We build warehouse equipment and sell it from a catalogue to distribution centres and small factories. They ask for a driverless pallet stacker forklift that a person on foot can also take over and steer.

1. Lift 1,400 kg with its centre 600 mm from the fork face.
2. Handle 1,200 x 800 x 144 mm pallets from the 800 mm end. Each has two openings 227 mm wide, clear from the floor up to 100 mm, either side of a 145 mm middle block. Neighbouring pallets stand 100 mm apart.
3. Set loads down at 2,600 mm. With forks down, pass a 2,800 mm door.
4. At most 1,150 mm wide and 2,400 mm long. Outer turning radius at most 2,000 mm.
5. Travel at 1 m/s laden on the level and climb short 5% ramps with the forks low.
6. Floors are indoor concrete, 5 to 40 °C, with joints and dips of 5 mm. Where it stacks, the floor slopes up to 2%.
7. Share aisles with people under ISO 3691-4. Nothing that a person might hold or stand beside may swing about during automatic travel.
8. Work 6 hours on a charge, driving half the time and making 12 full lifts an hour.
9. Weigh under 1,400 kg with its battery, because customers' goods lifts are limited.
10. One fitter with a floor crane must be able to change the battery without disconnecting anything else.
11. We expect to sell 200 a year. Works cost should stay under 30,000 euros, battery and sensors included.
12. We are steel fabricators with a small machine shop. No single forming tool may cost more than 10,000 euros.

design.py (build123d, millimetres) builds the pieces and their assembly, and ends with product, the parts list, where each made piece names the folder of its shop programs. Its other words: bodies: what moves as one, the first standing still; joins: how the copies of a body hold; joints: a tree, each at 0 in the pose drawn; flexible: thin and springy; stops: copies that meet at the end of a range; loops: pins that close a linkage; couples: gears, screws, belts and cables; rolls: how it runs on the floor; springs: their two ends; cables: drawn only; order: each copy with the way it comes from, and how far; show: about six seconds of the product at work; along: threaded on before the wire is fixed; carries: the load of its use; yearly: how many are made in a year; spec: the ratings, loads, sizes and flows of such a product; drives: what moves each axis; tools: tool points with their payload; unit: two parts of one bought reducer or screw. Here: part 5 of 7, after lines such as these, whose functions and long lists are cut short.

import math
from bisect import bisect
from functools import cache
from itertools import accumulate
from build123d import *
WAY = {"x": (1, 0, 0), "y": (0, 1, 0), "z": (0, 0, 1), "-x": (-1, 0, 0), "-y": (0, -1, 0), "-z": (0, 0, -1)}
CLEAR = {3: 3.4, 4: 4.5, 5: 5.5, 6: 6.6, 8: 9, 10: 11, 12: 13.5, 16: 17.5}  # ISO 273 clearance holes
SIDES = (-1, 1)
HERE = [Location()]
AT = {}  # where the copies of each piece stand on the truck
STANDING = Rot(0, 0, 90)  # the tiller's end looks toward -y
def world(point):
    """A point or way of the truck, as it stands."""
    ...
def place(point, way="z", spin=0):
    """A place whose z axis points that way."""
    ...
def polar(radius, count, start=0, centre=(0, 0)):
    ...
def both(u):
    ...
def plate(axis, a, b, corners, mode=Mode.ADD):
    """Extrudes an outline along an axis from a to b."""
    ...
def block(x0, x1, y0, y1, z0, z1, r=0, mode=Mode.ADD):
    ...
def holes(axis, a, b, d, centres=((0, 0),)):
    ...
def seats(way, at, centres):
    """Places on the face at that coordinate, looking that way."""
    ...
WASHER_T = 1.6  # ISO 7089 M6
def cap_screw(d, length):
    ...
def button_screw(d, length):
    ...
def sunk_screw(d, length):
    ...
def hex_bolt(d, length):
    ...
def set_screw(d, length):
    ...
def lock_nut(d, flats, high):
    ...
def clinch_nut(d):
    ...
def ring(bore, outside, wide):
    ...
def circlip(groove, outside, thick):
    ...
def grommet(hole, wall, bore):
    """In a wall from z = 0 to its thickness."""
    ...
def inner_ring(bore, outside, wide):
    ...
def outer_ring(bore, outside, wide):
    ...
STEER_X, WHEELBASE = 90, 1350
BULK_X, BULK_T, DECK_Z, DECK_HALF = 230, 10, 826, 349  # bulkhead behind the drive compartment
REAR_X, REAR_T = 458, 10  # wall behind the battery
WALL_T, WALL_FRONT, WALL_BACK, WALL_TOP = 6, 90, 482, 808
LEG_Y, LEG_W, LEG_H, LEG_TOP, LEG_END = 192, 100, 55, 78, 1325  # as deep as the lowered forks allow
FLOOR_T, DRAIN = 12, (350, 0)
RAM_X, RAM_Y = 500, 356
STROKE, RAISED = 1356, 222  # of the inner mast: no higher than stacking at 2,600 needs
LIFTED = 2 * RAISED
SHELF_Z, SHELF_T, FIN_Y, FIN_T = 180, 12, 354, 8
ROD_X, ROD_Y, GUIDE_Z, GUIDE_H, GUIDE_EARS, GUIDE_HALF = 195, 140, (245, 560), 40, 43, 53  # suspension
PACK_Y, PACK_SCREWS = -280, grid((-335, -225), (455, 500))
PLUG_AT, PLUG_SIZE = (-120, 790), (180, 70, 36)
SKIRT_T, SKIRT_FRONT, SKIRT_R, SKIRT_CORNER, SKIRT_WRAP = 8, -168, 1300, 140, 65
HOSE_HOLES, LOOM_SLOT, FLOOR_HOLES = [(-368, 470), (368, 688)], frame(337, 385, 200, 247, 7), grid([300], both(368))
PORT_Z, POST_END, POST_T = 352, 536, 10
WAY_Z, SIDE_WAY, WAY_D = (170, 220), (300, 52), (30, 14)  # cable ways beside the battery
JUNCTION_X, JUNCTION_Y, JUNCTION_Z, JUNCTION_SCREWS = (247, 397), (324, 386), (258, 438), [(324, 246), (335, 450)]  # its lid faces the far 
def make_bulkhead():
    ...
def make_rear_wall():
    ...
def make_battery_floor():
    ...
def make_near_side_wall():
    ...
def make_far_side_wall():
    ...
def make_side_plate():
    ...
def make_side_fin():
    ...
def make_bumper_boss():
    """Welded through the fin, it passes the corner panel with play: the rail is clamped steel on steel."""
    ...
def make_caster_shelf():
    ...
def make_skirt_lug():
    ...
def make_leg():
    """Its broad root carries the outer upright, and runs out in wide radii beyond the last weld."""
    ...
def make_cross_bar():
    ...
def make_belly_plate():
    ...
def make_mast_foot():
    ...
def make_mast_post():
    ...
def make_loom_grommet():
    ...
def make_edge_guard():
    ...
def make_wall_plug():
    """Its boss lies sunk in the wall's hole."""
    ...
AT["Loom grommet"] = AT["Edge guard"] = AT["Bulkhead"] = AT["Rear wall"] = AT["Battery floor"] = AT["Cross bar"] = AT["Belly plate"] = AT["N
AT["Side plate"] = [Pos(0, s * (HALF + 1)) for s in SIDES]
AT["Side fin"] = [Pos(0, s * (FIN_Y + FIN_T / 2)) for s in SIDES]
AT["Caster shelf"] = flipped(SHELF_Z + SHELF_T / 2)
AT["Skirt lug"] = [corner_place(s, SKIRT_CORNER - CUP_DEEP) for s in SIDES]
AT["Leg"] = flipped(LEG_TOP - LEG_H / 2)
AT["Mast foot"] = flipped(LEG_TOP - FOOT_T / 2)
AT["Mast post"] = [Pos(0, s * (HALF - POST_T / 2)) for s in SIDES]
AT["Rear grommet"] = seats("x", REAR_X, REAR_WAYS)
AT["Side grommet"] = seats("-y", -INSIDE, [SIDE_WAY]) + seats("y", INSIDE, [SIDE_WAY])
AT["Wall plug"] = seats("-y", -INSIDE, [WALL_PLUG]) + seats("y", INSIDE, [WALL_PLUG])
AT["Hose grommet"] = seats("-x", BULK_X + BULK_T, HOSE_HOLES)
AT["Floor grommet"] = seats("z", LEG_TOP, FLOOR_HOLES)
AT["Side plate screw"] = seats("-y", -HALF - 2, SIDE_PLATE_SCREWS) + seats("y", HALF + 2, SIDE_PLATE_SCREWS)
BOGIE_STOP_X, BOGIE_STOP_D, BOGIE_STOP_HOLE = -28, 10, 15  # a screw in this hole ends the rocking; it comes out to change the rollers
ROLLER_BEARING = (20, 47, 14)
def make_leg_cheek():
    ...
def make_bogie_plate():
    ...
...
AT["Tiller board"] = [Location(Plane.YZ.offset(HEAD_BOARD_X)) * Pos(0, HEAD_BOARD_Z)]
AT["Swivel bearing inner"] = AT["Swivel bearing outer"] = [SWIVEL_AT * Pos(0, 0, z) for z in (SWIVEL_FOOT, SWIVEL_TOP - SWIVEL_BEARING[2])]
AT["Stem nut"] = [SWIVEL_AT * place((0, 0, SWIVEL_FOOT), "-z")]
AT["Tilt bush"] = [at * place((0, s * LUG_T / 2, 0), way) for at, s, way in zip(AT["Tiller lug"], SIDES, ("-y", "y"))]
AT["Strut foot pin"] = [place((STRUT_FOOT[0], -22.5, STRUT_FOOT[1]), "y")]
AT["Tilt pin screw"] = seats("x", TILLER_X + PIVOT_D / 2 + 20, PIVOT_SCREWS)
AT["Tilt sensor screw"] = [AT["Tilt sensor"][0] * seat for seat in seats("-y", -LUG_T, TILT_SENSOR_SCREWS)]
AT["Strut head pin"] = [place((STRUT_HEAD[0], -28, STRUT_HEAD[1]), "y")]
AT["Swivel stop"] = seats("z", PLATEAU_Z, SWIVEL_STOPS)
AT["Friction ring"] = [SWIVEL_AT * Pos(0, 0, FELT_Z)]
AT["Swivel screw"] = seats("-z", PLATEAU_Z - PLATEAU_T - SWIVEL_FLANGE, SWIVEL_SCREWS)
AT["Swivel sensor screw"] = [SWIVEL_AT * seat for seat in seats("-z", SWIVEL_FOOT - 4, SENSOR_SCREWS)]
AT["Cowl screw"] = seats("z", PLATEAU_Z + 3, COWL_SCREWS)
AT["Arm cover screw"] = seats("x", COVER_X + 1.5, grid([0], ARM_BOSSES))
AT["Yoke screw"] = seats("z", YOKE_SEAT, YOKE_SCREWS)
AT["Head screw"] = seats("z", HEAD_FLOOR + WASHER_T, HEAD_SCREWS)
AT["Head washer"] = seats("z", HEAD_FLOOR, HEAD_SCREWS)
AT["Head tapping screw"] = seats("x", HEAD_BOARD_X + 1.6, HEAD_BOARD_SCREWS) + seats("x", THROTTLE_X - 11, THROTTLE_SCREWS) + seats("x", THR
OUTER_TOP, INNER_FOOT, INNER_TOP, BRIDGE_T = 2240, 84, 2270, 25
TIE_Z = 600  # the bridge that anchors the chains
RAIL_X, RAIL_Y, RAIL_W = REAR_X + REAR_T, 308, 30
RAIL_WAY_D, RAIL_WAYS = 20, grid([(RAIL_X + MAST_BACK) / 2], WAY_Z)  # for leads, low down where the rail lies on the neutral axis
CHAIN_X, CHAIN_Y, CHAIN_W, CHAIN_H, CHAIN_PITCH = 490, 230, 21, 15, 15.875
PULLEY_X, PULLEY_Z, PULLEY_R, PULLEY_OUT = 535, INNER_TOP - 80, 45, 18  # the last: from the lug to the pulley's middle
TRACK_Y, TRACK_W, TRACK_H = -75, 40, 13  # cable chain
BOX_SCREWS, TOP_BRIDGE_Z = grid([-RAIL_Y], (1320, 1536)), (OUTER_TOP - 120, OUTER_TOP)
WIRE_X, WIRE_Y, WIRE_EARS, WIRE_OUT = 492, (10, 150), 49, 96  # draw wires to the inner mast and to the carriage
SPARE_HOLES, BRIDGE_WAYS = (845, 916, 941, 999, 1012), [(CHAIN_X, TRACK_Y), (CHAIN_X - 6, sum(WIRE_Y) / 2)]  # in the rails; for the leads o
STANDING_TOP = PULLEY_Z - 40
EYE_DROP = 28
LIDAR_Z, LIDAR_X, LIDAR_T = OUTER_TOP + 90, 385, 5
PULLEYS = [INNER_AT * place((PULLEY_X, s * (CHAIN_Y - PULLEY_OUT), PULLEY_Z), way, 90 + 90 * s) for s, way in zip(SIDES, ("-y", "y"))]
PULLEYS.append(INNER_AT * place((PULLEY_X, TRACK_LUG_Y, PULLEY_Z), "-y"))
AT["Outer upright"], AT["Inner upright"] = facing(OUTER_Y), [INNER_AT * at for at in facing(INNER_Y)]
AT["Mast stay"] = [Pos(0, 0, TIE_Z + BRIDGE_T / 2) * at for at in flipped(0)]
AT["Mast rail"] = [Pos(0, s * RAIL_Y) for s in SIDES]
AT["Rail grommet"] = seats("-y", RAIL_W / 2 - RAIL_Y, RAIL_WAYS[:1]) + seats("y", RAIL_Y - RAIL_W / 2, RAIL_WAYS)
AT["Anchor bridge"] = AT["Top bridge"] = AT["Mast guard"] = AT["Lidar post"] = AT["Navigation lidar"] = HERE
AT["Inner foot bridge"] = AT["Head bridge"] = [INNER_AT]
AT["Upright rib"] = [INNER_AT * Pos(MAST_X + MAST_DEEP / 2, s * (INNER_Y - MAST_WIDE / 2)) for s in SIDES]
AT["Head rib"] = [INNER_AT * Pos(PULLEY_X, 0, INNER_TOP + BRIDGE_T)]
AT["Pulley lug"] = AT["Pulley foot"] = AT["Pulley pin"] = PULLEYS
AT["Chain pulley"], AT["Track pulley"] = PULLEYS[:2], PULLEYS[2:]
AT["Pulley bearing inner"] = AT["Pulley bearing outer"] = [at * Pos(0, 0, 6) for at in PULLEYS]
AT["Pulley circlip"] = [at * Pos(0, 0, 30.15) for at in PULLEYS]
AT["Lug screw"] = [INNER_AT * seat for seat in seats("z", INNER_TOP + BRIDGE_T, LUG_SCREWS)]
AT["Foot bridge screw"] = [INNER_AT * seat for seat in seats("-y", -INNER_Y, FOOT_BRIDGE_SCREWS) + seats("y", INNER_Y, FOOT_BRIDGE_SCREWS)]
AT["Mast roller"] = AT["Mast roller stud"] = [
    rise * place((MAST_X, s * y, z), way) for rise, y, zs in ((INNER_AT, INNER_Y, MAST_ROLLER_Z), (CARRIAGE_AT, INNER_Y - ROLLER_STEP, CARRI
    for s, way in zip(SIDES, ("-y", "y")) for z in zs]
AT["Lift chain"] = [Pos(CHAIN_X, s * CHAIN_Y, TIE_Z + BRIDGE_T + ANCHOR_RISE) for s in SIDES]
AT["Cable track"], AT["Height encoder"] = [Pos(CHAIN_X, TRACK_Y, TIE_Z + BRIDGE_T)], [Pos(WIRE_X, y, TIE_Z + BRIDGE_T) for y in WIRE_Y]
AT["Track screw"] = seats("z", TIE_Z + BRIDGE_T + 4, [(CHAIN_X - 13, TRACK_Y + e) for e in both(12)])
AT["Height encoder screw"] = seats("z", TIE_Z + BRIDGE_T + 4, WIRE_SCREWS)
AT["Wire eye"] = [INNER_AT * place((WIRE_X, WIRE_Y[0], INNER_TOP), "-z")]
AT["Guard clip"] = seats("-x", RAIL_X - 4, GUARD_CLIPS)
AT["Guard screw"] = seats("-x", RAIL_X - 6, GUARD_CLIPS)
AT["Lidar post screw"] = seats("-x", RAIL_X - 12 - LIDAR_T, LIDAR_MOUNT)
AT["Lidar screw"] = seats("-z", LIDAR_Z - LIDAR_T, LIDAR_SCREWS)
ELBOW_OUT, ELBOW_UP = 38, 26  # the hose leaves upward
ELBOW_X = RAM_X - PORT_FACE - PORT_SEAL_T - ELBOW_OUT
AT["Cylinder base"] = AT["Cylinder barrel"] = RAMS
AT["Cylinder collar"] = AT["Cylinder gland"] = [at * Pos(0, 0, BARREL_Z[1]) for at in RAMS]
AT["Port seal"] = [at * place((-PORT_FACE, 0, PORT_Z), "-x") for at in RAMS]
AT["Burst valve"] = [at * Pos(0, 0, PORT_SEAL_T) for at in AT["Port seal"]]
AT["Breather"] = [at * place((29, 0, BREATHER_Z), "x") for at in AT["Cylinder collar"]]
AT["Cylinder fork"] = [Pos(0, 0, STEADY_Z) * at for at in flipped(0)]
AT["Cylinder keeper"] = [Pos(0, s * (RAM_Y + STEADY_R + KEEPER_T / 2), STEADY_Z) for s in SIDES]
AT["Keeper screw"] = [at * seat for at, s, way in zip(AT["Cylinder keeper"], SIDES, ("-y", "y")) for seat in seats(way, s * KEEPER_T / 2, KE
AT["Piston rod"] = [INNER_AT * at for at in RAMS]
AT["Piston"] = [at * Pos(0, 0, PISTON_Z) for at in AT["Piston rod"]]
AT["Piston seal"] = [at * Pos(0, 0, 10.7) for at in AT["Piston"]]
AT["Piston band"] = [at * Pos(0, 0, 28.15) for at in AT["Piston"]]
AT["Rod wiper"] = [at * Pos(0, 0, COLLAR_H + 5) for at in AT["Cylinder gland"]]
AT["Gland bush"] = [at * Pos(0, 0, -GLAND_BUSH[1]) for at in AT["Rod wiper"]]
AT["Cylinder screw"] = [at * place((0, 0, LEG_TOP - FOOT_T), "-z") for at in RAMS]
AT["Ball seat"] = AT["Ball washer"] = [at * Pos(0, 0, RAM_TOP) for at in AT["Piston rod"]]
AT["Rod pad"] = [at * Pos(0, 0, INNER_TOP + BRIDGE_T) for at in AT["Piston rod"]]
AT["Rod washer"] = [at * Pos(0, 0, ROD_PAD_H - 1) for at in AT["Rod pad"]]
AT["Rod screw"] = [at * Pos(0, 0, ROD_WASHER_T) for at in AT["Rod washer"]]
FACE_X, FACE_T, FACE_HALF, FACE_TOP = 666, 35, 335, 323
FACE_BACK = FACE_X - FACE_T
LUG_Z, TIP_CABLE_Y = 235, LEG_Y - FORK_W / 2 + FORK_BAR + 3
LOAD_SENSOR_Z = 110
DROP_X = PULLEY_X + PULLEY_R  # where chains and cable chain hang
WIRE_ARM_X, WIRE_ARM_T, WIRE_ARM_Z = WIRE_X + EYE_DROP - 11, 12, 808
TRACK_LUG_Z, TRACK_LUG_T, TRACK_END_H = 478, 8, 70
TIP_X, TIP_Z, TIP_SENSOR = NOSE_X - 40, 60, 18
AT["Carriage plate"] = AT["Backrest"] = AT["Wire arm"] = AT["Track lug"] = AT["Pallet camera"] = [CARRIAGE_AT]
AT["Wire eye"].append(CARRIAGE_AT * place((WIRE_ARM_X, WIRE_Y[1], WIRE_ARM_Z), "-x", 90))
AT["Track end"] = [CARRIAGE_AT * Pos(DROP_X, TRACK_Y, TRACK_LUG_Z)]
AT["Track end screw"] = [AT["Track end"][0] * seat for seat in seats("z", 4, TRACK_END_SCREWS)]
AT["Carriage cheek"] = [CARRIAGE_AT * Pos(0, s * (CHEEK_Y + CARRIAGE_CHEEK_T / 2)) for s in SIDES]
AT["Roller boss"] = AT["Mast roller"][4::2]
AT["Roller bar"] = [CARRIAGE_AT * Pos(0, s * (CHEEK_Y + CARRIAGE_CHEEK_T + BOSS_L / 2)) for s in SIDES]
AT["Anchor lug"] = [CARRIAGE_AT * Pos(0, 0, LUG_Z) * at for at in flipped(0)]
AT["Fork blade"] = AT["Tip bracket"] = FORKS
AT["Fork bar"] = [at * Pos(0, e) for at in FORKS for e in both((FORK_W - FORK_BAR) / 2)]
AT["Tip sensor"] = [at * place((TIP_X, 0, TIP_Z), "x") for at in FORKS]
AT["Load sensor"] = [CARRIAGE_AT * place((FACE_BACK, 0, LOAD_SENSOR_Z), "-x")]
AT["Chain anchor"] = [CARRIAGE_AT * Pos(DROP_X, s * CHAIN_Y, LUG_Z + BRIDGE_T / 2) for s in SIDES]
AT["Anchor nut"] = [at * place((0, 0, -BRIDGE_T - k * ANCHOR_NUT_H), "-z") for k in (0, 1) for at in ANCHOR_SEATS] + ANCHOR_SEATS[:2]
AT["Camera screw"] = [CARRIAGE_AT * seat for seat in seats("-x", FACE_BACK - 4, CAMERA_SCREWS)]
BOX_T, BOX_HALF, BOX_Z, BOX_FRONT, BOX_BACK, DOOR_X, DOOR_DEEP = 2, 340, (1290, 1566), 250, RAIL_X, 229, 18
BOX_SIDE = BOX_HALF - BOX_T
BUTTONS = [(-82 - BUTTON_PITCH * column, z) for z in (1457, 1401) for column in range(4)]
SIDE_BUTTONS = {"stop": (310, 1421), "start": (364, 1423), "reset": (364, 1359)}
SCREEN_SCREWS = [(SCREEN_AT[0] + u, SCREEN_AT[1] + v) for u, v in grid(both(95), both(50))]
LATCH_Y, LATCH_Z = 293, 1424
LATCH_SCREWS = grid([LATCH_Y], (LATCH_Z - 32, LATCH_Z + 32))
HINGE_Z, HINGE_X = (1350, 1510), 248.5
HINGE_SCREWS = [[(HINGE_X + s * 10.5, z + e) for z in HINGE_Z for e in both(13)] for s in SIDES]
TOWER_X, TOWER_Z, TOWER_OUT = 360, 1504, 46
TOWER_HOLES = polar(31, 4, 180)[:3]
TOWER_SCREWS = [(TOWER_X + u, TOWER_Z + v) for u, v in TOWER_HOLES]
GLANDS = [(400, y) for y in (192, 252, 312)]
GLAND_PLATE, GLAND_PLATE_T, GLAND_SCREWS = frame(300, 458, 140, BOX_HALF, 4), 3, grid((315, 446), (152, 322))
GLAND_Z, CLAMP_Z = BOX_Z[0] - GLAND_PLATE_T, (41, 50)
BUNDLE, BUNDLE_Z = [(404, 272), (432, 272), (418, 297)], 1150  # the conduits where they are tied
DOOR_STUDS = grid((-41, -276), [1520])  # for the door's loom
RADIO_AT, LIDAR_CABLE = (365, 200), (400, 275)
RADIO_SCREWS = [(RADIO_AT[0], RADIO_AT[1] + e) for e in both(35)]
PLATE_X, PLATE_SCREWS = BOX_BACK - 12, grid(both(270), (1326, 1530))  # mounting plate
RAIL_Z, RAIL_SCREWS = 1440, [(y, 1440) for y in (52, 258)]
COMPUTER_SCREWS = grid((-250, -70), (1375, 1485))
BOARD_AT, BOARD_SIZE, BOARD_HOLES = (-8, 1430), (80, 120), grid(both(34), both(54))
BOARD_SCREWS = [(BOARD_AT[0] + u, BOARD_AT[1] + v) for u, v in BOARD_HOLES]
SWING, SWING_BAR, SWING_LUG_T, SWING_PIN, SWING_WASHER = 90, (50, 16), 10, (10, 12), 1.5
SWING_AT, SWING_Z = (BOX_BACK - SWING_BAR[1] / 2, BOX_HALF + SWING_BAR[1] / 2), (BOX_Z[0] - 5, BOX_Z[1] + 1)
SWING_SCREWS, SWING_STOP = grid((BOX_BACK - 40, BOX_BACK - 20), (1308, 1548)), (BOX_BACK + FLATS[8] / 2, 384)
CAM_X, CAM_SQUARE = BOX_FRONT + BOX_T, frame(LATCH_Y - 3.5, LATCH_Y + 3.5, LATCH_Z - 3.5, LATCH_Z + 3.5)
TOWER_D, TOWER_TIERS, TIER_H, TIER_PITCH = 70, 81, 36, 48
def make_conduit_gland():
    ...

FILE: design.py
def make_top_hat_rail():
    half = [(0, 13.5), (-6.5, 13.5), (-6.5, 17.5), (-7.5, 17.5), (-7.5, 12.5), (-1, 12.5)]
    with BuildPart() as part:
        plate("y", 42, 268, half + [(x, -z) for x, z in half[::-1]])
        holes("x", -1, 0, CLEAR[4], [(y, 0) for y, z in RAIL_SCREWS])
    return part.part


def rail_unit(wide, high, deep):
    """A module that clips on the 35 mm rail."""
    with BuildPart() as part:
        plate("y", -wide / 2, wide / 2, [(-4, -high / 2), (-4, -16.5), (-6.5, -16.5), (-6.5, -17.5), (-7.5, -17.5), (-7.5, 17.5), (-6.5, 17.5), (-6.5, 16.5), (-4, 16.5), (-4, high / 2),
                                         (20 - deep, high / 2), (20 - deep, high / 2 - 14), (-deep, high / 2 - 14), (-deep, 14 - high / 2), (20 - deep, 14 - high / 2), (20 - deep, -high / 2)])
    return part.part


def make_computer():
    fins = [c for y in range(-234, -90, 12) for c in ((-62, y), (-50, y + 2), (-50, y + 7), (-62, y + 9))]
    with BuildPart() as part:
        plate("z", 1360, 1500, [(0, -258), (-2, -258), (-2, -240), (-62, -240), *fins, (-62, -80), (-2, -80), (-2, -62), (0, -62)])
        holes("x", -2, 0, CLEAR[4], COMPUTER_SCREWS)
    return part.part


def make_interface_board():
    with BuildPart() as part:
        block(-BOARD_SIZE[0] / 2, BOARD_SIZE[0] / 2, -BOARD_SIZE[1] / 2, BOARD_SIZE[1] / 2, 0, 1.6)
        holes("z", 0, 1.6, 3.2, BOARD_HOLES)
    return part.part


def on_door(centres, out=0):
    return seats("-x", DOOR_X - out, centres)


def on_side(name, out=0, sides=(-1,)):
    return [place((SIDE_BUTTONS[name][0], s * (BOX_HALF + out), SIDE_BUTTONS[name][1]), "y" if s > 0 else "-y", -90 * s) for s in sides]


AT["Sealing frame"], AT["Door gasket"] = [Pos(BOX_FRONT, 0), Pos(DOOR_X + DOOR_DEEP - BOX_T, 0)], [Pos(DOOR_X + DOOR_DEEP, 0)]
for name in ("Box shell", "Gland plate", "Box door", "Door latch", "Latch spindle", "Latch cam", "Touchscreen", "Mounting plate"):
    AT[name] = HERE
AT["Near box side"], AT["Far box side"] = ([Pos(0, s * (BOX_HALF - BOX_T / 2))] for s in SIDES)
AT["Hinge box leaf"] = AT["Hinge door leaf"] = [place((HINGE_X, -BOX_HALF, z), "-y") for z in HINGE_Z]
AT["Blue lamp"], AT["Green lamp"], AT["Amber lamp"] = (on_door([c], 1) for c in BUTTONS[:3])
AT["Key switch"], AT["Blanking plug"], AT["Data socket"] = on_door(BUTTONS[4:6], 1), on_door([BUTTONS[3], BUTTONS[6]]), on_door(BUTTONS[7:])
AT["Start button"], AT["Reset button"] = on_side("start", 1), on_side("reset", 1)
AT["Stop button"], AT["Stop disc"] = on_side("stop", 1, SIDES), on_side("stop", 0, SIDES)
AT["Legend holder"] = on_door(BUTTONS[:3] + BUTTONS[4:6]) + on_side("start") + on_side("reset")

AT["Button nut"] = [at * place((0, 0, -BOX_T), "-z") for at in on_door(BUTTONS) + on_side("start") + on_side("reset") + AT["Stop disc"]]
AT["Signal tower"] = [Pos(TOWER_X, s * BOX_HALF, TOWER_Z) * Rot(0, 0, 90 - 90 * s) for s in SIDES]
AT["Green tier"] = [at * Pos(0, TOWER_OUT, TOWER_TIERS) for at in AT["Signal tower"]]
AT["Clear tier"] = [at * Pos(0, 0, k * TIER_PITCH) for at in AT["Green tier"] for k in (1, 2)]
AT["Conduit gland"] = AT["Conduit clamp"] = seats("-z", GLAND_Z, GLANDS)
AT["Gland nut"], AT["Gland plate screw"] = seats("z", BOX_Z[0], GLANDS), seats("-z", GLAND_Z, GLAND_SCREWS)
AT["Door stud"] = seats("x", DOOR_X, DOOR_STUDS)
AT["Radio"] = [Pos(*RADIO_AT, BOX_Z[1])]
AT["Top-hat rail"], AT["Computer"] = [Pos(PLATE_X - 4, 0, RAIL_Z)], [Pos(PLATE_X - 4, 0, 0)]
AT["Safety controller"], AT["Network switch"], AT["Terminal strip"] = ([Pos(PLATE_X - 4, y, RAIL_Z)] for y in (108, 172, 220))
BOARD_X = PLATE_X - 12
AT["Interface board"] = [Location(Plane((BOARD_X, *BOARD_AT), x_dir=(0, -1, 0), z_dir=(-1, 0, 0)))]
AT["Plate standoff"] = seats("-x", BOX_BACK, PLATE_SCREWS)
AT["Plate screw"] = seats("-x", PLATE_X - 4, PLATE_SCREWS)
AT["Board standoff"] = seats("-x", PLATE_X, BOARD_SCREWS)
AT["Board screw"] = seats("-x", BOARD_X - 1.6, BOARD_SCREWS)
AT["Module screw"] = seats("-x", PLATE_X - 5, RAIL_SCREWS) + seats("-x", PLATE_X - 6, COMPUTER_SCREWS)
AT["Door screw"] = seats("x", DOOR_X + BOX_T, SCREEN_SCREWS + LATCH_SCREWS)
AT["Cam screw"] = seats("x", CAM_X + 4, [(LATCH_Y, LATCH_Z)])
AT["Box nut"] = seats("y", -BOX_SIDE, HINGE_SCREWS[1] + TOWER_SCREWS) + seats("-y", BOX_SIDE, TOWER_SCREWS) + seats("z", BOX_Z[0] + BOX_T, GLAND_SCREWS)
AT["Door nut"] = seats("y", -BOX_SIDE, HINGE_SCREWS[0])
AT["Hinge screw"] = seats("-y", -BOX_HALF - 3, HINGE_SCREWS[0] + HINGE_SCREWS[1])
AT["Radio screw"] = seats("-z", BOX_Z[1] - BOX_T, RADIO_SCREWS)
AT["Tower screw"] = [at * seat for at in AT["Signal tower"] for seat in seats("y", 4, TOWER_HOLES)]
AT["Box grommet"] = seats("z", BOX_Z[1] - BOX_T, [LIDAR_CABLE])
AT["Box screw"] = seats("-x", BOX_BACK - BOX_T, BOX_SCREWS)
AT["Swing bar"], AT["Swing bar screw"] = HERE, seats("-y", BOX_SIDE, SWING_SCREWS)
AT["Swing pin"] = AT["Swing washer"] = [place((*SWING_AT, z), way) for z, way in zip(SWING_Z, ("-z", "z"))]
AT["Box lug"] = [Pos(0, 0, z) for z in (SWING_Z[0] - SWING_WASHER - SWING_LUG_T, SWING_Z[1] + SWING_WASHER + 0.3)]
AT["Swing stop"] = seats("z", SWING_Z[0] - SWING_WASHER, [SWING_STOP])


# ---------------------------------------------------------------- cables and hoses

def cable(d, finish, *way, body="chassis"):
    """A run through corners (x, y, z) or (x, y, z, body), which are rounded to four diameters, or to what their legs allow."""
    points, bodies, through = [Vector(*p[:3]) for p in way], [(*p, body)[3] for p in way], []
    legs = [b - a for a, b in zip(points, points[1:])]
    turns = [0, *(max(math.tan(math.radians(a.get_angle(b)) / 2), 0.02) for a, b in zip(legs, legs[1:])), 0]
    room = [0.98 * leg.length / max(a + b, 0.02) for leg, a, b in zip(legs, turns, turns[1:])]
    for k, p in enumerate(points):
        beside = [j for j in (k - 1, k) if 0 <= j < len(legs)]
        back = turns[k] * min(4 * d, *(room[j] for j in beside))
        through += [[bodies[k], world(p + legs[j].normalized() * (back if j == k else -back)), world(legs[j].normalized())] for j in beside]
    return {"d": d, "finish": finish, "through": through}


def over_pulley(d, finish, standing, hanging):
    """From the corners of a standing run over a pulley of the inner mast, and down through those of a hanging one."""
    axle, y = PULLEY_Z + RAISED, standing[-1][1]
    arch = [(PULLEY_X - PULLEY_R, axle, "z"), (PULLEY_X, axle + PULLEY_R, "x"), (PULLEY_X + PULLEY_R, axle, "-z")]
    run = cable(d, finish, *standing)
    run["through"] += [["inner mast", world((x, y, z)), world(WAY[way])] for x, z, way in arch] + cable(d, finish, *hanging)["through"]
    return run


def on(body, *points):
    return [(x, y, z + LIFTED * (body == "carriage"), body) for x, y, z in points]


RED, BLACK, GREY, ORANGE = "#b3261e rubber", "black rubber", "#6d7177 rubber", "#d9701a rubber"
LEAD_X, LEAD_Z = BATTERY_X + POST_X, LEG_TOP + FLOOR_T + POST_Z + LEAD_RISE
PLUG_X, PLUS_Z, MINUS_Z = BULK_X - PLUG_SIZE[2] / 2, PLUG_AT[1] - 17, PLUG_AT[1] + 17
KEY_X, RAIL_WAY_X = 22, RAIL_WAYS[0][0]
LOOM_TOP, LOOM_PITCH = 242, 7  # the leads pass the bulkhead in layers of three


def entry(k, z):
    """Out of entry k of the junction box, and down to z."""
    return (*ENTRIES[k], JUNCTION_Z[0] + 1), (*ENTRIES[k], z)


def loom(d, k, x, top, *rest):
    """From entry k through the bulkhead to x, and from there up to top beside the controllers."""
    y, z = ENTRIES[k][1], LOOM_TOP - LOOM_PITCH * (k // 3)
    return cable(d, GREY, *entry(k, z), (x, y, z), *([(x, y, top)] if top else []), *rest)


def to_switch(finish, pin, x, y, z):
    """A wire from the tiller board's plug to a terminal in the head's cover."""
    return cable(1.2, finish, (-77, pin, 1041), (-71, pin, 1041), (x - 8, y, z), (x, y, z), body="tiller")


def to_ram(side):
    return (ELBOW_X, side * RAM_Y, HOSE_HOLES[0][1]), (ELBOW_X, side * RAM_Y, PORT_Z + ELBOW_UP)


POWER = [
    cable(15, RED, (LEAD_X, POSTS[0][1] + FUSE_L, LEAD_Z), (LEAD_X, -90, LEAD_Z), (310, -20, LEAD_Z), (310, 85, LEAD_Z), (PLUG_X, 85, LEAD_Z), (PLUG_X, -10, PLUS_Z), (PLUG_X, -30, PLUS_Z)),  # main fuse to the plug
    cable(15, BLACK, (LEAD_X, POSTS[1][1] - 14, LEAD_Z), (LEAD_X, 170, LEAD_Z), (PLUG_X, 105, 815), (PLUG_X, 0, MINUS_Z), (PLUG_X, -30, MINUS_Z)),  # minus post to the plug
    cable(15, RED, (PLUG_X, -210, PLUS_Z), (PLUG_X, -270, PLUS_Z), (110, -270, PLUS_Z), (110, -170, PLUS_Z), (150, -84, 770), (150, -84, 704)),  # plug to the main contactor
    cable(15, RED, (150, -52, 700), (150, -3, 700)),  # main contactor to the safety contactor
    cable(15, RED, (150, 33, 700), (140, 205, 700), (140, 205, 450), (156, 216, 380), (156, 216, 371)),  # safety contactor to the traction controller
    cable(13, RED, (150, 29, 696), (150, 29, 640), (150, -146, 640), (150, -146, 696)),  # safety contactor to the pump contactor
    cable(13, RED, (150, -174, 704), (150, -180, 750), (162, -253, 735)),  # pump contactor to the pump motor
    cable(13, BLACK, (157, -302, 735), (70, -302, 735), (70, 315, 710), (70, 326, 365), (154, 326, 365)),  # pump motor to the controller's chopper
    cable(15, BLACK, (PLUG_X, -210, MINUS_Z), (PLUG_X, -270, MINUS_Z), (115, -270, 800), (115, 238, 800), (95, 238, 365), (154, 238, 365)),  # plug to the traction controller
    cable(9, ORANGE, (154, 260, 365), (120, 260, 365), (120, 260, 490), (120, 140, 500), *on("carrier", (174, 70, 500), (174, 30, 500))),  # traction motor U
    cable(9, ORANGE, (154, 282, 365), (120, 282, 365), (120, 275, 515), (120, 140, 515), *on("carrier", (174, 70, 517), (174, 30, 517))),  # V
    cable(9, ORANGE, (154, 304, 365), (120, 304, 365), (120, 295, 525), (120, 140, 535), *on("carrier", (174, 70, 534), (174, 30, 534))),  # W
    cable(10, ORANGE, (169, 293, 545), (50, 293, 545), (20, 200, 640), (20, -120, 640), *on("carrier", (STEER_X, -MESH, 620), (STEER_X, -MESH, 555))),  # steering motor
    cable(5, RED, (146, 29, 700), (125, 29, 700), (125, 49, 650), (165, 49, 620), (165, 49, 585), (186, 49, 585)),  # safety contactor to the steering fuse
    cable(5, RED, (186, 71, 585), (155, 71, 585), (155, 200, 585), (173, 227, 585), (173, 227, 551)),  # steering fuse to its controller
    cable(5, BLACK, (158, 238, 371), (158, 238, 440), (145, 240, 500), (145, 249, 545), (169, 249, 545)),  # minus of the steering controller
    cable(5, BLACK, (173, 249, 551), (173, 249, 555), (125, 260, 725), (179, 260, 725)),  # minus of the converter
    cable(5, RED, (146, -84, 700), (125, -84, 700), (125, -71, 640), (160, -71, 620), (160, -71, 585), (186, -71, 585)),  # main contactor's input to the control fuse
    cable(4, RED, (186, -49, 585), (165, -49, 585), (125, -60, 650), (95, -104, 750), (KEY_X, -104, 750)),  # control fuse to the power key
    cable(4, RED, (KEY_X, -96, 756), (55, -96, 756), (130, 100, 755), (140, 238, 725), (179, 238, 725)),  # power key to the converter
    cable(4, RED, (KEY_X, -92, 750), (50, -92, 750), (125, 100, 750), (125, 265, 700), (135, 265, 500), (169, 265, 500)),  # power key to the steering controller's key input
    cable(4, RED, (KEY_X, -96, 744), (55, -96, 744), (85, 180, 735), (75, 205, 340), (110, 252, 320), (154, 252, 320)),  # power key to the traction controller's key input
]
SIGNALS = [
    loom(4, 0, 205, 610, (160, 320, 625), (160, 304, 725), (179, 304, 725)),  # converter's plus
    loom(4, 1, 205, 620, (160, 300, 640), (150, 282, 725), (179, 282, 725)),  # converter's minus
    loom(4, 2, 205, 635, (205, 220, 635), (210, 200, 700), (210, 186, 700)),  # horn
    loom(5, 3, 190, 440, (150, 185, 440), (150, 90, 475), (200, 40, 475), (200, -95, 475), (200, -95, 410), LOCK_VALVE),  # suspension lock
    loom(5, 4, 190, 600, (175, 200, 620), (165, 130, 650), (185, 102, 650), (185, 102, 670)),  # coil and mirror contact of the brake relay
    loom(5, 5, 190, 645, (165, 200, 630), (165, 90, 630), (175, 15, 630), (175, 15, 668)),  # of the safety contactor
    loom(5, 6, 175, 595, (160, 200, 610), (160, 90, 610), (180, 20, 610), (180, -70, 635), (180, -70, 668)),  # of the main contactor
    loom(5, 7, 175, 630, (160, 200, 620), (160, 90, 620), (195, 20, 620), (195, -90, 650), (190, -160, 650), (190, -160, 672)),  # of the pump contactor
    loom(6, 8, 160, 740, (120, 300, 750), (75, 150, 742), (25, 150, 742)),  # battery meter
    loom(7, 9, 115, 280, (115, 290, 320), (154, 290, 320)),  # CAN and safe torque off of the traction controller
    loom(5, 10, 140, 470, (140, 290, 500), (169, 290, 500)),  # safe torque off of the steering controller
    loom(5, 11, 140, 785, (70, 250, 785), (60, -150, 785), (45, -196, 754), (2, -196, 754)),  # service socket
    loom(5, 14, 120, 600, (70, 200, 630), *on("carrier", (STEER_X, 70, 619), (STEER_X, 19, 619))),  # the motor encoder's second channel
    loom(4, 13, 120, 300, (-15, 250, 480), (-15, -200, 500), (5, PACK_Y - 22, 490), (PACK_X - 95, PACK_Y - 22, 490)),  # pressure sensor
    loom(4, 12, 120, None, (-20, 230, 225), (-80, 150, 205), (TILLER_X, 80, 164), (TILLER_X, 27, 164)),  # swivel sensor
    loom(7, 17, 140, None, (80, 320, 210), (-50, 230, 210), (-120, 140, 210), (-130, 70, 160), (-130, 0, 160), (BACK_X, 0, 160)),  # safety scanner
    loom(6, 16, 160, None, (80, 305, 210), (-50, 170, 210), (-85, 90, 120), (TILLER_X, 1.6, 120),
         *on("tiller foot", (TILLER_X, 1.6, 299), (-75, 0, 311), (-74, 0, 345)),
         *on("tiller", (-87, 6, 400), (-91, 17, 430), (-89.5, 17, 610), (-89.5, 17, 640), (-105, 15, 770), (-100, 0, 795), (-100, 0, 950), (-73, 0, 985), (-73, 0, 1006))),  # tiller: supply and CAN

    loom(3, 15, 180, None, (80, 295, 210), (-40, 165, 210), (-75, 90, 110), (TILLER_X, -3.2, 110),
         *on("tiller foot", (TILLER_X, -3.2, 298), (-75, 0, 298), (-66, 0, 333), (-46, -9.3, 333), (-46, -9.3, 352), (-70, -9.3, 352))),  # tilt sensor
    cable(6, GREY, (154, 278, 320), (130, 278, 320), (130, 270, 400), (130, 278, 490), (169, 278, 490)),  # CAN to the steering controller
    cable(5, GREY, (154, 265, 320), (100, 265, 320), (55, 220, 340), (55, 200, 610), *on("carrier", (STEER_X, 80, 611), (STEER_X, 19, 611))),  # the motor encoder's first channel
    cable(5, GREY, (169, 252, 490), (140, 252, 490), (110, 190, 460), *on("carrier", (STEER_X, MESH, 450), (STEER_X, MESH, 392))),  # steering encoder
    cable(5, GREY, (154, 258, 310), (125, 258, 310), (125, 190, 310), (135, 180, 600), (120, 170, 720), (130, 100, 720), (175, 100, 720)),  # the controller's two coil outputs to the brake relay
    cable(5, GREY, (175, 85, 680), (125, 85, 680), *on("carrier", (110, 110, 620), (STEER_X, 90, 585), (STEER_X, 56, 585))),  # brake relay to the brake
    cable(5, GREY, (175, 80, 720), (110, 80, 720), (100, -160, 690), (25, -250, 600), (25, PACK_Y + 18, 490), (PACK_X - 108, PACK_Y + 18, 490)),  # brake relay to the lowering valve
    cable(6, GREY, *entry(21, 224), (RAIL_WAY_X, 341, 224), (*BRIDGE_WAYS[1], 224), (*BRIDGE_WAYS[1], 660), (BRIDGE_WAYS[1][0], WIRE_Y[0] + 40, 660)),  # height encoders
    cable(5, GREY, *entry(20, 200), (300, 370, 140), (300, 370, 52), (300, 446, 52)),  # far safety edge
    cable(5, GREY, *entry(19, 195), (302, 364, 130), (302, 364, 44), (545, 364, 44), (545, 409, 46), (555, 419, 46)),  # far foot scanner
    cable(5, GREY, *entry(23, 173), (RAIL_WAY_X, 336, 173), (RAIL_WAY_X, -336, 173), (300, -371, 173), (300, -371, 52), (300, -446, 52)),  # near safety edge
    cable(5, GREY, *entry(18, 167), (RAIL_WAY_X, 338, 167), (RAIL_WAY_X, -338, 167), (301, -364, 167), (301, -364, 44), (545, -364, 44), (545, -409, 46), (555, -419, 46)),  # near foot scanner
    cable(6, GREY, (WIRE_X, WIRE_Y[0] + 40, 680), (WIRE_X, WIRE_Y[1] - 40, 680)),  # from one height encoder on to the other
    cable(1, "steel", (WIRE_X, WIRE_Y[0], TIE_Z + BRIDGE_T + WIRE_OUT), (WIRE_X, WIRE_Y[0], INNER_TOP + RAISED - EYE_DROP, "inner mast")),
    cable(1, "steel", (WIRE_X, WIRE_Y[1], TIE_Z + BRIDGE_T + WIRE_OUT), *on("carriage", (WIRE_X, WIRE_Y[1], WIRE_ARM_Z - 11))),
    cable(2, GREY, (-77, -19, 1041), (-68, -12, 1043), (-64, -8, 1053), body="tiller"),  # throttle
    *(cable(1.2, colour, (-77, pin, 1041), (-79, pin, 1047), (-83, y, 1060), (-83, y, 1080), body="tiller") for colour, pin, y in ((BLACK, 3, -3), (RED, 11, 0), (RED, 13, 3))),  # belly switch
    *(to_switch(colour, pin, ROCKER_X - 17, y, z + e) for y, z in ROCKERS for colour, pin, e in ((BLACK, 3, 0), (GREY, 7, -3), (RED, 9, 3))),  # common, lower and lift of each rocker
    *(to_switch(colour, pin, ROCKER_X - 14, HORN_BUTTON[0] + e, HORN_BUTTON[1]) for colour, pin, e in ((BLACK, 3, -3), (ORANGE, 5, 3)))]
CONDUITS = [cable(25, BLACK, *on("box", (x, y, BOX_Z[0] - 52), (x, y, 1207), (*tied, BUNDLE_Z + 25), (*tied, BUNDLE_Z - 20)), (tied[0], tied[1] + 18, 900), (lid, 334, 800),
                  (low[0] + 28, 335, 670), (*low, 560), (*low, JUNCTION_Z[1] + 12))
            for (x, y), tied, lid, low in zip(GLANDS, BUNDLE, (383, 441, 412), (JUNCTION_GLANDS[k] for k in (0, 2, 1)))]
TIE = [Vector(x, y, BUNDLE_Z) for centre, start in zip(BUNDLE, (180, 300, 60)) for x, y in polar(16.7, 6, start, centre)[:2]]
CONDUITS.append(cable(4, "black plastic", *(tuple(p) for p in ((TIE[-1] + TIE[0]) / 2, *TIE, (TIE[-1] + TIE[0]) / 2)), body="box"))  # the tie round them


def in_box(d, finish, *way):
    return cable(d, finish, *way, body="box")


def from_door(d, finish, k, start, *rest):
    """Lead k of the door's loom, which hangs beside the hinges and has a bight inside the box for the door's whole swing."""
    x, y, z = start
    low = 1325 + 5 * k
    return in_box(d, finish, *on("door", start, (x + 18, y, z), (282, y, 1535 - 5 * k), (282, -290, 1535 - 5 * k), (270, -306, 1490)), (238, -308, 1400), (262, -308, low), (340, -308, low), (300, -240, low), *rest)


BOX_WIRING = [
    *(in_box(7, GREY, (x, y, BOX_Z[0] - 52), (x, y, 1350), (410, 205 + 14 * k, 1385), (420, 205 + 14 * k, 1412)) for k, (x, y) in enumerate(GLANDS)),
    in_box(6, GREY, (404, 220, 1440), (360, 220, 1440), (300, 160, 1440), (300, 120, 1440), (332, 120, 1440)),  # terminals to the safety controller
    in_box(6, GREY, (432, 212, 1468), (432, 212, 1520), (420, 6, 1520), (438, 6, 1482)),  # terminals to the interface board
    in_box(6, GREY, (432, 226, 1468), (432, 226, 1532), (412, -150, 1532), (412, -150, 1500)),  # supply and CAN of the computer
    in_box(6, "#2a6fb0 rubber", (390, 172, 1490), (390, 172, 1540), (400, -180, 1540), (410, -180, 1500)),  # Ethernet
    from_door(6, "#2a6fb0 rubber", 0, (DOOR_X + 30, 96, 1470), (325, 172, 1325), (340, 172, 1430), (367, 172, 1430)),  # screen
    in_box(6, "#2a6fb0 rubber", (380, 176, 1490), (380, 176, 1520), (*RADIO_AT, 1540), (*RADIO_AT, BOX_Z[1])),
    in_box(8, BLACK, (398, 176, 1490), (398, 176, 1515), (*LIDAR_CABLE, 1530), (*LIDAR_CABLE, 1620), (440, 200, 1760),  # lidar, in a loop that lets the box swing
           *on("chassis", (RAIL_X - 6, RAIL_Y, 1950), (RAIL_X - 18, RAIL_Y - 10, 2100), (RAIL_X - 18, 95, 2200), (LIDAR_X, 95, LIDAR_Z + 30), (LIDAR_X, 57, LIDAR_Z + 30))),
    *(from_door(4, GREY, k + 2, (DOOR_X + 41, y, z), (350, -45, 1335 + 5 * k), (370, -40, 1433 - 4 * k), (438, -40, 1433 - 4 * k)) for k, (y, z) in enumerate(BUTTONS[:3])),  # lamps
    *(from_door(4, GREY, k + 5, (DOOR_X + 41, y, z), (360, -4 * k, 1350 + 5 * k), (385, 8 - 4 * k, 1378), (438, 8 - 4 * k, 1378)) for k, (y, z) in enumerate(BUTTONS[4:6])),  # key switches
    in_box(4, GREY, (438, -40, 1462), (400, -40, 1462), (400, -40, 1510), (440, 234, 1510), (440, 234, 1468)),  # horn, by the terminals
    from_door(5, "#2a6fb0 rubber", 1, (DOOR_X + 42, *BUTTONS[7]), (335, 172, 1330), (348, 172, 1415), (367, 172, 1415)),  # data socket
    *(in_box(4, GREY, (x, s * (BOX_HALF - 41), z), (x, s * 275, z), (318, s * 240, 1370 - 5 * k), (318, 100, 1370 - 5 * k), (360, 100, 1392))
      for k, (s, (x, z)) in enumerate([(1, SIDE_BUTTONS["stop"]), *((-1, c) for c in SIDE_BUTTONS.values())])),
    *(in_box(6, GREY, (TOWER_X, s * (BOX_HALF + 18), TOWER_Z), (TOWER_X, s * 280, TOWER_Z), (340, s * 240, 1530), (340, 6 * s - 40, 1530), (380, -40, 1414 + 3 * s), (438, -40, 1414 + 3 * s)) for s in SIDES)]
LIFT_RUNS = [
    *(over_pulley(CHAIN_H, "#4b4b48 steel", [(CHAIN_X, s * CHAIN_Y, STANDING_TOP + z) for z in (-10, 0)],
                  on("carriage", (DROP_X, s * CHAIN_Y, 420), (DROP_X, s * CHAIN_Y, LUG_Z + BRIDGE_T / 2 + 36))) for s in SIDES),
    *(over_pulley(TRACK_H, "black plastic", [(CHAIN_X, y, STANDING_TOP + z) for z in (0, 10)], on("carriage", *((DROP_X, y, TRACK_LUG_Z + TRACK_END_H + z) for z in (10, 0))))
      for y in (TRACK_Y + e for e in both((TRACK_W - TRACK_H) / 2))),  # the cable chain's two rows of links, down to its moving end
    over_pulley(8, BLACK, [*entry(22, 216.5), (RAIL_WAY_X, 341, 216.5), (CHAIN_X, TRACK_Y, 216.5), (CHAIN_X, TRACK_Y, STANDING_TOP)],
                on("carriage", (DROP_X, TRACK_Y, 490), (DROP_X, TRACK_Y, 450), (FACE_BACK - 15, TRACK_Y, 415), (FACE_BACK - 15, -34, 415))),  # supply, Ethernet and sensor cores of the carriage
    cable(5, GREY, *on("carriage", (FACE_BACK - 15, 0, 402), (FACE_BACK - 15, 0, 200), (590, 0, LOAD_SENSOR_Z), (FACE_BACK - 15, 0, LOAD_SENSOR_Z))),
    *(cable(4, GREY, *on("carriage", (FACE_BACK - 15, s * 20, 402), (FACE_BACK - 12, s * TIP_CABLE_Y, 140), (FACE_BACK - 12, s * TIP_CABLE_Y, 70), (FACE_X + 15, s * TIP_CABLE_Y, 70),
                         (FACE_X + 60, s * TIP_CABLE_Y, 77), (TIP_X - 125, s * TIP_CABLE_Y, 77), (TIP_X - 80, s * LEG_Y, TIP_Z), (TIP_X - 40, s * LEG_Y, TIP_Z))) for s in SIDES)]
HOSES = [
    cable(13, BLACK, (PACK_X - 80, PACK_Y - 20, 448), (20, PACK_Y - 20, 448), (20, -325, 545), (100, -335, 535), (160, *HOSE_HOLES[0]), (280, *HOSE_HOLES[0]), *to_ram(-1)),
    cable(13, BLACK, (PACK_X - 80, PACK_Y + 20, 448), (0, PACK_Y + 20, 448), (0, -170, 600), (0, 330, 600), (110, 330, 690), (190, *HOSE_HOLES[1]), (260, *HOSE_HOLES[1]), (310, 380, 688), (ELBOW_X, 380, 688), *to_ram(1))]


# ---------------------------------------------------------------- names for the product's lists

def copies(name, piece):
    return [STANDING * at * piece for at in AT[name]]

def every(*names):
    """The copies of those pieces; a name with its number stands for that one copy."""
    return [copy for name in names for copy in ([f"{name}-{k + 1}" for k in range(len(AT[name]))] if name in AT else [name])]


def some(name, *numbers):
    return [f"{name}-{k}" for k in numbers]


def joined(how, name, *others):
    """Joins the copies of a piece to those of others, shared out in turn."""
    pairs = []
    for other in others:
        a, b = every(name), every(other)
        count = max(len(a), len(b))
        pairs += [[a[k * len(a) // count], b[k * len(b) // count], how] for k in range(count)]
    return pairs


def put(way, travel, *names):
    return {"put": every(*names), "from": world(WAY.get(way, way)), "travel": travel}


def lay(*names):
    return {"put": every(*names)}


def led(path, *names):
    return {"put": every(*names), "path": [world(move) for move in path]}


def axial(travel, *names, sign=1):
    """Steps that bring copies in along their own z axes, as screws are driven."""
    ways = {}
    for copy in every(*names):
        name, number = copy.rsplit("-", 1)
        ways.setdefault(tuple(round(sign * v, 4) + 0.0 for v in AT[name][int(number) - 1].z_axis.direction), []).append(copy)
    return [put(way, travel, *group) for way, group in ways.items()]


def group(name, *steps):
    return {"group": name, "steps": list(steps)}


def hinge(name, parent, at, axis, **more):
    return {"name": name, "type": "hinge", "on": parent, "moves": name, "at": world(at), "axis": world(WAY[axis]), **more}


def slide(name, parent, at, axis, travel, **more):
    return {"name": name, "type": "slide", "on": parent, "moves": name, "at": world(at), "axis": world(axis), "range": list(travel), **more}


def bearing(name, k):
    return some(f"{name} bearing inner", k) + some(f"{name} bearing outer", k)


def roller_steps(k):
    """Load roller k on its axle, with bearings and spacers."""
    return group(f"roller {k}", lay(f"Load roller-{k}"), put("-y", 30, *bearing("Roller", 2 * k - 1)), put("y", 100, f"Roller axle-{k}"), put("y", 45, *bearing("Roller", 2 * k)),
                 *axial(20, *some("Roller spacer", 2 * k - 1, 2 * k)))


def bogie_steps(k):
    return [roller_steps(2 * k - 1), roller_steps(2 * k),
            group(f"bogie {k}", lay(f"Bogie plate-{2 * k - 1}"), put("y", 20, f"@roller {2 * k - 1}"), put("y", 20, f"@roller {2 * k}"), put("y", 20, f"Bogie plate-{2 * k}")),
            put("z", 90, f"@bogie {k}"), put("-y", 140, f"Bogie pin-{k}"), put("y", 10, f"Bogie circlip-{k}"), put("-y", 30, f"Bogie stop-{k}")]


def cylinder_steps(k):
    return [group(f"barrel {k}", lay(f"Cylinder barrel-{k}"), put("-z", 20, f"Cylinder base-{k}"), put("z", 50, f"Cylinder collar-{k}")),
            group(f"ram {k}", lay(f"Piston-{k}"), {"put": [f"Piston seal-{k}", f"Piston band-{k}"], "in_place": "opened"}, put("z", 30, f"Piston rod-{k}")),
            group(f"gland {k}", lay(f"Cylinder gland-{k}"), put("z", 30, f"Gland bush-{k}"), put("z", 10, f"Rod wiper-{k}")),
            group(f"cylinder {k}", lay(f"@barrel {k}"), put("z", 1500, f"@ram {k}"), put("z", 500, f"@gland {k}")),
            put("z", 2250, f"@cylinder {k}")]


def pulley_steps(k, wheel):
    way = tuple(round(v) for v in PULLEYS[k - 1].z_axis.direction)
    return [group(f"wheel {k}", lay(wheel), put(way, 50, *bearing("Pulley", k))),
            group(f"pulley {k}", lay(f"Pulley lug-{k}"), put("z", 20, f"Pulley foot-{k}"), put(way, 25, f"Pulley pin-{k}"), put(way, 40, f"@wheel {k}"), put(way, 25, f"Pulley circlip-{k}")),
            put("-z", 2350, f"@pulley {k}")]


def foot_scanner_steps(k):
    return [group(f"visor {k}", lay(f"Foot scanner visor-{k}"), put("-z", 90, f"Foot scanner cap-{k}")),
            group(f"foot scanner {k}", lay(f"Foot scanner cage-{k}"), *(axial(10, "Chain standoff", sign=-1) if k == 1 else []), put("z", 60, f"Foot scanner-{k}", f"Foot scanner window-{k}"), put("z", 80, f"@visor {k}"),
                  *axial(15, *some("Visor screw", 2 * k - 1, 2 * k))),
            put("z", 120, f"@foot scanner {k}")]


OVER_CARRIER = [(0, 0, 70), (-400, 0, 0)]


def pinion_steps(k, name):
    return [group(f"{name.lower()}", lay(name, f"{name} shaft"), put(tuple(round(v, 4) for v in AT["Pinion key"][k - 1].x_axis.direction), 10, f"Pinion key-{k}"),
                  put("-z", 40, f"Steering pinion-{k}"), *axial(12, f"Pinion set screw-{k}")), led(OVER_CARRIER, f"@{name.lower()}")]


if __name__ == "__main__":
    assembly = Compound(children=[
        *copies("Bulkhead", make_bulkhead()),  # Bulkhead
        *copies("Rear wall", make_rear_wall()),  # Rear wall
        *copies("Battery floor", make_battery_floor()),  # Battery floor
        *copies("Near side wall", make_near_side_wall()),  # Near side wall
        *copies("Far side wall", make_far_side_wall()),  # Far side wall
        *copies("Side plate", make_side_plate()),  # Side plate
        *copies("Side fin", make_side_fin()),  # Side fin
        *copies("Bumper boss", make_bumper_boss()),  # Bumper boss
        *copies("Caster shelf", make_caster_shelf()),  # Caster shelf
        *copies("Skirt lug", make_skirt_lug()),  # Skirt lug
        *copies("Leg", make_leg()),  # Leg
        *copies("Cross bar", make_cross_bar()),  # Cross bar
        *copies("Belly plate", make_belly_plate()),  # Belly plate
        *copies("Mast foot", make_mast_foot()),  # Mast foot
        *copies("Mast post", make_mast_post()),  # Mast post
        *copies("Loom grommet", make_loom_grommet()),  # Loom grommet
        *copies("Edge guard", make_edge_guard()),  # Edge guard
        *copies("Rear grommet", grommet(WAY_D[0], REAR_T, 22)),  # Rear grommet
        *copies("Side grommet", grommet(WAY_D[1], WALL_T, 8)),  # Side grommet
        *copies("Wall plug", make_wall_plug()),  # Wall plug
        *copies("Hose grommet", grommet(26, BULK_T, 18)),  # Hose grommet
        *copies("Floor grommet", grommet(20, FLOOR_T, 17)),  # Floor grommet
        *copies("Side plate screw", button_screw(6, 8)),  # Side plate screw
        *copies("Leg cheek", make_leg_cheek()),  # Leg cheek
        *copies("Bogie plate", make_bogie_plate()),  # Bogie plate
        *copies("Bogie pin", make_bogie_pin()),  # Bogie pin
        *copies("Roller axle", make_roller_axle()),  # Roller axle
        *copies("Roller spacer", make_roller_spacer()),  # Roller spacer
        *copies("Load roller", make_load_roller()),  # Load roller
        *copies("Caster plate", make_caster_plate()),  # Caster plate
        *copies("Caster fork", make_caster_fork()),  # Caster fork
        *copies("Caster wheel", make_caster_wheel()),  # Caster wheel
        *copies("Roller bearing inner", inner_ring(*ROLLER_BEARING)),  # Roller bearing inner
        *copies("Roller bearing outer", outer_ring(*ROLLER_BEARING)),  # Roller bearing outer
        *copies("Bogie circlip", circlip(19, 23, 1.2)),  # Bogie circlip
        *copies("Bogie stop", sunk_screw(BOGIE_STOP_D, 25)),  # Bogie stop
        *copies("Caster screw", hex_bolt(10, 22)),  # Caster screw
        *copies("Skirt", make_skirt()),  # Skirt
        *copies("Skirt cup", make_skirt_cup()),  # Skirt cup
        *copies("Skirt ledge", make_skirt_ledge()),  # Skirt ledge
        *copies("Tiller deck", make_tiller_deck()),  # Tiller deck
        *copies("Deck rib", make_deck_rib()),  # Deck rib
        *copies("Near bumper rail", make_near_bumper_rail()),  # Near bumper rail
        *copies("Far bumper rail", make_far_bumper_rail()),  # Far bumper rail
        *copies("Safety edge", make_safety_edge()),  # Safety edge
        *copies("Scanner bracket", make_scanner_bracket()),  # Scanner bracket
        *copies("Scanner back", make_scanner_back()),  # Scanner back
        *copies("Scanner shroud", make_scanner_shroud()),  # Scanner shroud
        *copies("Scanner basket", make_scanner_basket()),  # Scanner basket
        *copies("Scanner lid", make_scanner_lid()),  # Scanner lid
        *copies("Safety scanner", make_safety_scanner()),  # Safety scanner
        *copies("Scanner window", make_scanner_window()),  # Scanner window
        *copies("Foot scanner shoe", make_foot_scanner_shoe()),  # Foot scanner shoe
        *copies("Foot scanner cage", make_foot_scanner_cage()),  # Foot scanner cage
        *copies("Foot scanner visor", make_foot_scanner_visor()),  # Foot scanner visor
        *copies("Foot scanner cap", make_foot_scanner_cap()),  # Foot scanner cap
        *copies("Foot scanner", make_foot_scanner()),  # Foot scanner
        *copies("Foot scanner window", make_foot_scanner_window()),  # Foot scanner window
        *copies("Earthing chain", make_earthing_chain()),  # Earthing chain
        *copies("Chain standoff", ring(3, 4.2, 6)),  # Chain standoff
        *copies("Chain washer", ring(3.2, 7, 0.5)),  # Chain washer
        *copies("Chain screw", button_screw(3, 6)),  # Chain screw
        *copies("Skirt grommet", grommet(16, SKIRT_T, 8)),  # Skirt grommet
        *copies("Skirt bolt", hex_bolt(10, 16)),  # Skirt bolt
        *copies("Ledge screw", hex_bolt(10, 20)),  # Ledge screw
        *copies("Bumper screw", cap_screw(6, 12)),  # Bumper screw
        *copies("Bumper front screw", cap_screw(6, 16)),  # Bumper front screw
        *copies("Bumper sunk screw", sunk_screw(6, 12)),  # Bumper sunk screw
        *copies("Edge screw", cap_screw(5, 10)),  # Edge screw
        *copies("Bracket screw", cap_screw(8, 12)),  # Bracket screw
        *copies("Bracket nut", clinch_nut(6)),  # Bracket nut
        *copies("Shroud nut", clinch_nut(5)),  # Shroud nut
        *copies("Scanner back screw", cap_screw(6, 12)),  # Scanner back screw
        *copies("Shroud screw", cap_screw(5, 8)),  # Shroud screw
        *copies("Scanner screw", cap_screw(5, 10)),  # Scanner screw
        *copies("Cage screw", cap_screw(5, 14)),  # Cage screw
        *copies("Foot scanner screw", button_screw(3, 12)),  # Foot scanner screw
        *copies("Visor screw", button_screw(3, 8)),  # Visor screw
        *copies("Hood", make_hood()),  # Hood
        *copies("Dash", make_dash()),  # Dash
        *copies("Near corner panel", make_near_corner_panel()),  # Near corner panel
        *copies("Far corner panel", make_far_corner_panel()),  # Far corner panel
        *copies("Battery lid", make_battery_lid()),  # Battery lid
        *copies("Near wall cap", make_near_wall_cap()),  # Near wall cap
        *copies("Far wall cap", make_far_wall_cap()),  # Far wall cap
        *copies("Hood tab", make_hood_tab()),  # Hood tab
        *copies("Hood bridge", make_hood_bridge()),  # Hood bridge
        *copies("Hood post", make_hood_post()),  # Hood post
        *copies("Battery meter", make_battery_meter()),  # Battery meter
        *copies("Power key", make_power_key()),  # Power key
        *copies("Service socket", make_service_socket()),  # Service socket
        *copies("Panel standoff", ring(6, 8.7, PANEL_FLOOR - FIN_Y)),  # Panel standoff
        *copies("Panel washer", ring(6.4, 12, WASHER_T)),  # Panel washer
        *copies("Panel screw", button_screw(6, 16)),  # Panel screw
        *copies("Hood washer", ring(6.4, 12, WASHER_T)),  # Hood washer
        *copies("Hood screw", button_screw(6, 12)),  # Hood screw
        *copies("Gearbox case", make_gearbox_case()),  # Gearbox case
        *copies("Gearbox input", make_gearbox_input()),  # Gearbox input

        *copies("Gearbox layshaft", make_gearbox_layshaft()),  # Gearbox layshaft
        *copies("Gearbox output", make_gearbox_output()),  # Gearbox output
        *copies("Drive wheel", make_drive_wheel()),  # Drive wheel
        *copies("Ring gear", make_ring_gear()),  # Ring gear
        *copies("Steering ring inner", make_steering_ring_inner()),  # Steering ring inner
        *copies("Steering ring outer", make_steering_ring_outer()),  # Steering ring outer
        *copies("Ring carrier", make_ring_carrier()),  # Ring carrier
        *copies("Rod socket", make_rod_socket()),  # Rod socket
        *copies("Traction motor", make_traction_motor()),  # Traction motor
        *copies("Traction rotor", make_traction_rotor()),  # Traction rotor
        *copies("Brake", make_brake()),  # Brake
        *copies("Brake disc", make_brake_disc()),  # Brake disc
        *copies("Motor encoder", make_motor_encoder()),  # Motor encoder
        *copies("Encoder hub", make_encoder_hub()),  # Encoder hub
        *copies("Hub set screw", set_screw(4, 5)),  # Hub set screw
        *copies("Steering motor", flanged_unit(76, 225)),  # Steering motor
        *copies("Steering motor shaft", keyed_shaft()),  # Steering motor shaft
        *copies("Steering encoder", flanged_unit(58, 62)),  # Steering encoder
        *copies("Steering encoder shaft", keyed_shaft()),  # Steering encoder shaft
        *copies("Pinion key", make_pinion_key()),  # Pinion key
        *copies("Steering pinion", make_steering_pinion()),  # Steering pinion
        *copies("Guide block", make_guide_block()),  # Guide block
        *copies("Guide rod", make_guide_rod()),  # Guide rod
        *copies("Stop washer", make_stop_washer()),  # Stop washer
        *copies("Suspension spring", make_suspension_spring()),  # Suspension spring
        *copies("Spring nut", ring(SOCKET_THREAD, 56, SPRING_NUT_H)),  # Spring nut
        *copies("Guide bush", ring(ROD_D + BUSH_PRESS, BUSH_D + BUSH_PRESS, GUIDE_H)),  # Guide bush
        *copies("Guide screw", cap_screw(10, 25)),  # Guide screw
        *copies("Lock cylinder", make_lock_cylinder()),  # Lock cylinder
        *copies("Lock rod", make_lock_rod()),  # Lock rod
        *copies("Lock screw", cap_screw(10, 20)),  # Lock screw
        *copies("Stop washer screw", hex_bolt(12, 25)),  # Stop washer screw
        *copies("Jacking screw", hex_bolt(12, 50)),  # Jacking screw
        *copies("Socket screw", cap_screw(8, 25)),  # Socket screw
        *copies("Pinion set screw", set_screw(6, 6)),  # Pinion set screw
        *copies("Wheel nut", lock_nut(12, 18, 14.4)),  # Wheel nut
        *copies("Gearbox screw", cap_screw(8, 45)),  # Gearbox screw
        *copies("Ring screw", cap_screw(8, 40)),  # Ring screw
        *copies("Motor screw", cap_screw(8, 30)),  # Motor screw
        *copies("Flange screw", cap_screw(6, 25)),  # Flange screw
        *copies("Brake screw", cap_screw(5, 55)),  # Brake screw
        *copies("Encoder screw", cap_screw(3, 10)),  # Encoder screw
        *copies("Cooling plate", make_cooling_plate()),  # Cooling plate
        *copies("Traction controller", controller("Traction controller", 6)),  # Traction controller
        *copies("Steering controller", controller("Steering controller", 5)),  # Steering controller
        *copies("Converter", controller("Converter", 4)),  # Converter
        *copies("Main contactor", switchgear(64, 70, 14)),  # Main contactor
        *copies("Safety contactor", switchgear(64, 70, 14)),  # Safety contactor
        *copies("Pump contactor", switchgear(56, 70, 14)),  # Pump contactor
        *copies("Brake relay", make_brake_relay()),  # Brake relay
        *copies("Main fuse", make_main_fuse()),  # Main fuse
        *copies("Post screw", cap_screw(10, 20)),  # Post screw
        *copies("Steering fuse", switchgear(36, 30, 11)),  # Steering fuse
        *copies("Control fuse", switchgear(36, 30, 11)),  # Control fuse
        *copies("Horn", switchgear(62, 34, 8)),  # Horn
        *copies("Battery plug", make_battery_plug()),  # Battery plug
        *copies("Battery", make_battery()),  # Battery
        *copies("Battery stop", make_battery_stop()),  # Battery stop
        *copies("Power pack", make_power_pack()),  # Power pack
        *copies("Junction box", make_junction_box()),  # Junction box
        *copies("Junction gland", make_conduit_gland()),  # Junction gland
        *copies("Cooling plate screw", cap_screw(6, 20)),  # Cooling plate screw
        *copies("Controller screw", cap_screw(5, 14)),  # Controller screw
        *copies("Switchgear screw", cap_screw(5, 12)),  # Switchgear screw
        *copies("Plug screw", cap_screw(6, 45)),  # Plug screw
        *copies("Pack screw", cap_screw(8, 20)),  # Pack screw
        *copies("Junction screw", cap_screw(5, 16)),  # Junction screw
        *copies("Swivel housing", make_swivel_housing()),  # Swivel housing
        *copies("Tiller stem", make_tiller_stem()),  # Tiller stem
        *copies("Tiller disc", make_tiller_disc()),  # Tiller disc
        *copies("Tiller lug", make_tiller_lug()),  # Tiller lug
        *copies("Tiller arm", make_tiller_arm()),  # Tiller arm
        *copies("Arm cover", make_arm_cover()),  # Arm cover
        *copies("Tilt bush", make_tilt_bush()),  # Tilt bush
        *copies("Tilt pin", make_tilt_pin()),  # Tilt pin
        *copies("Pivot cap", make_pivot_cap()),  # Pivot cap
        *copies("Gas spring", make_gas_spring()),  # Gas spring
        *copies("Gas spring rod", make_gas_spring_rod()),  # Gas spring rod
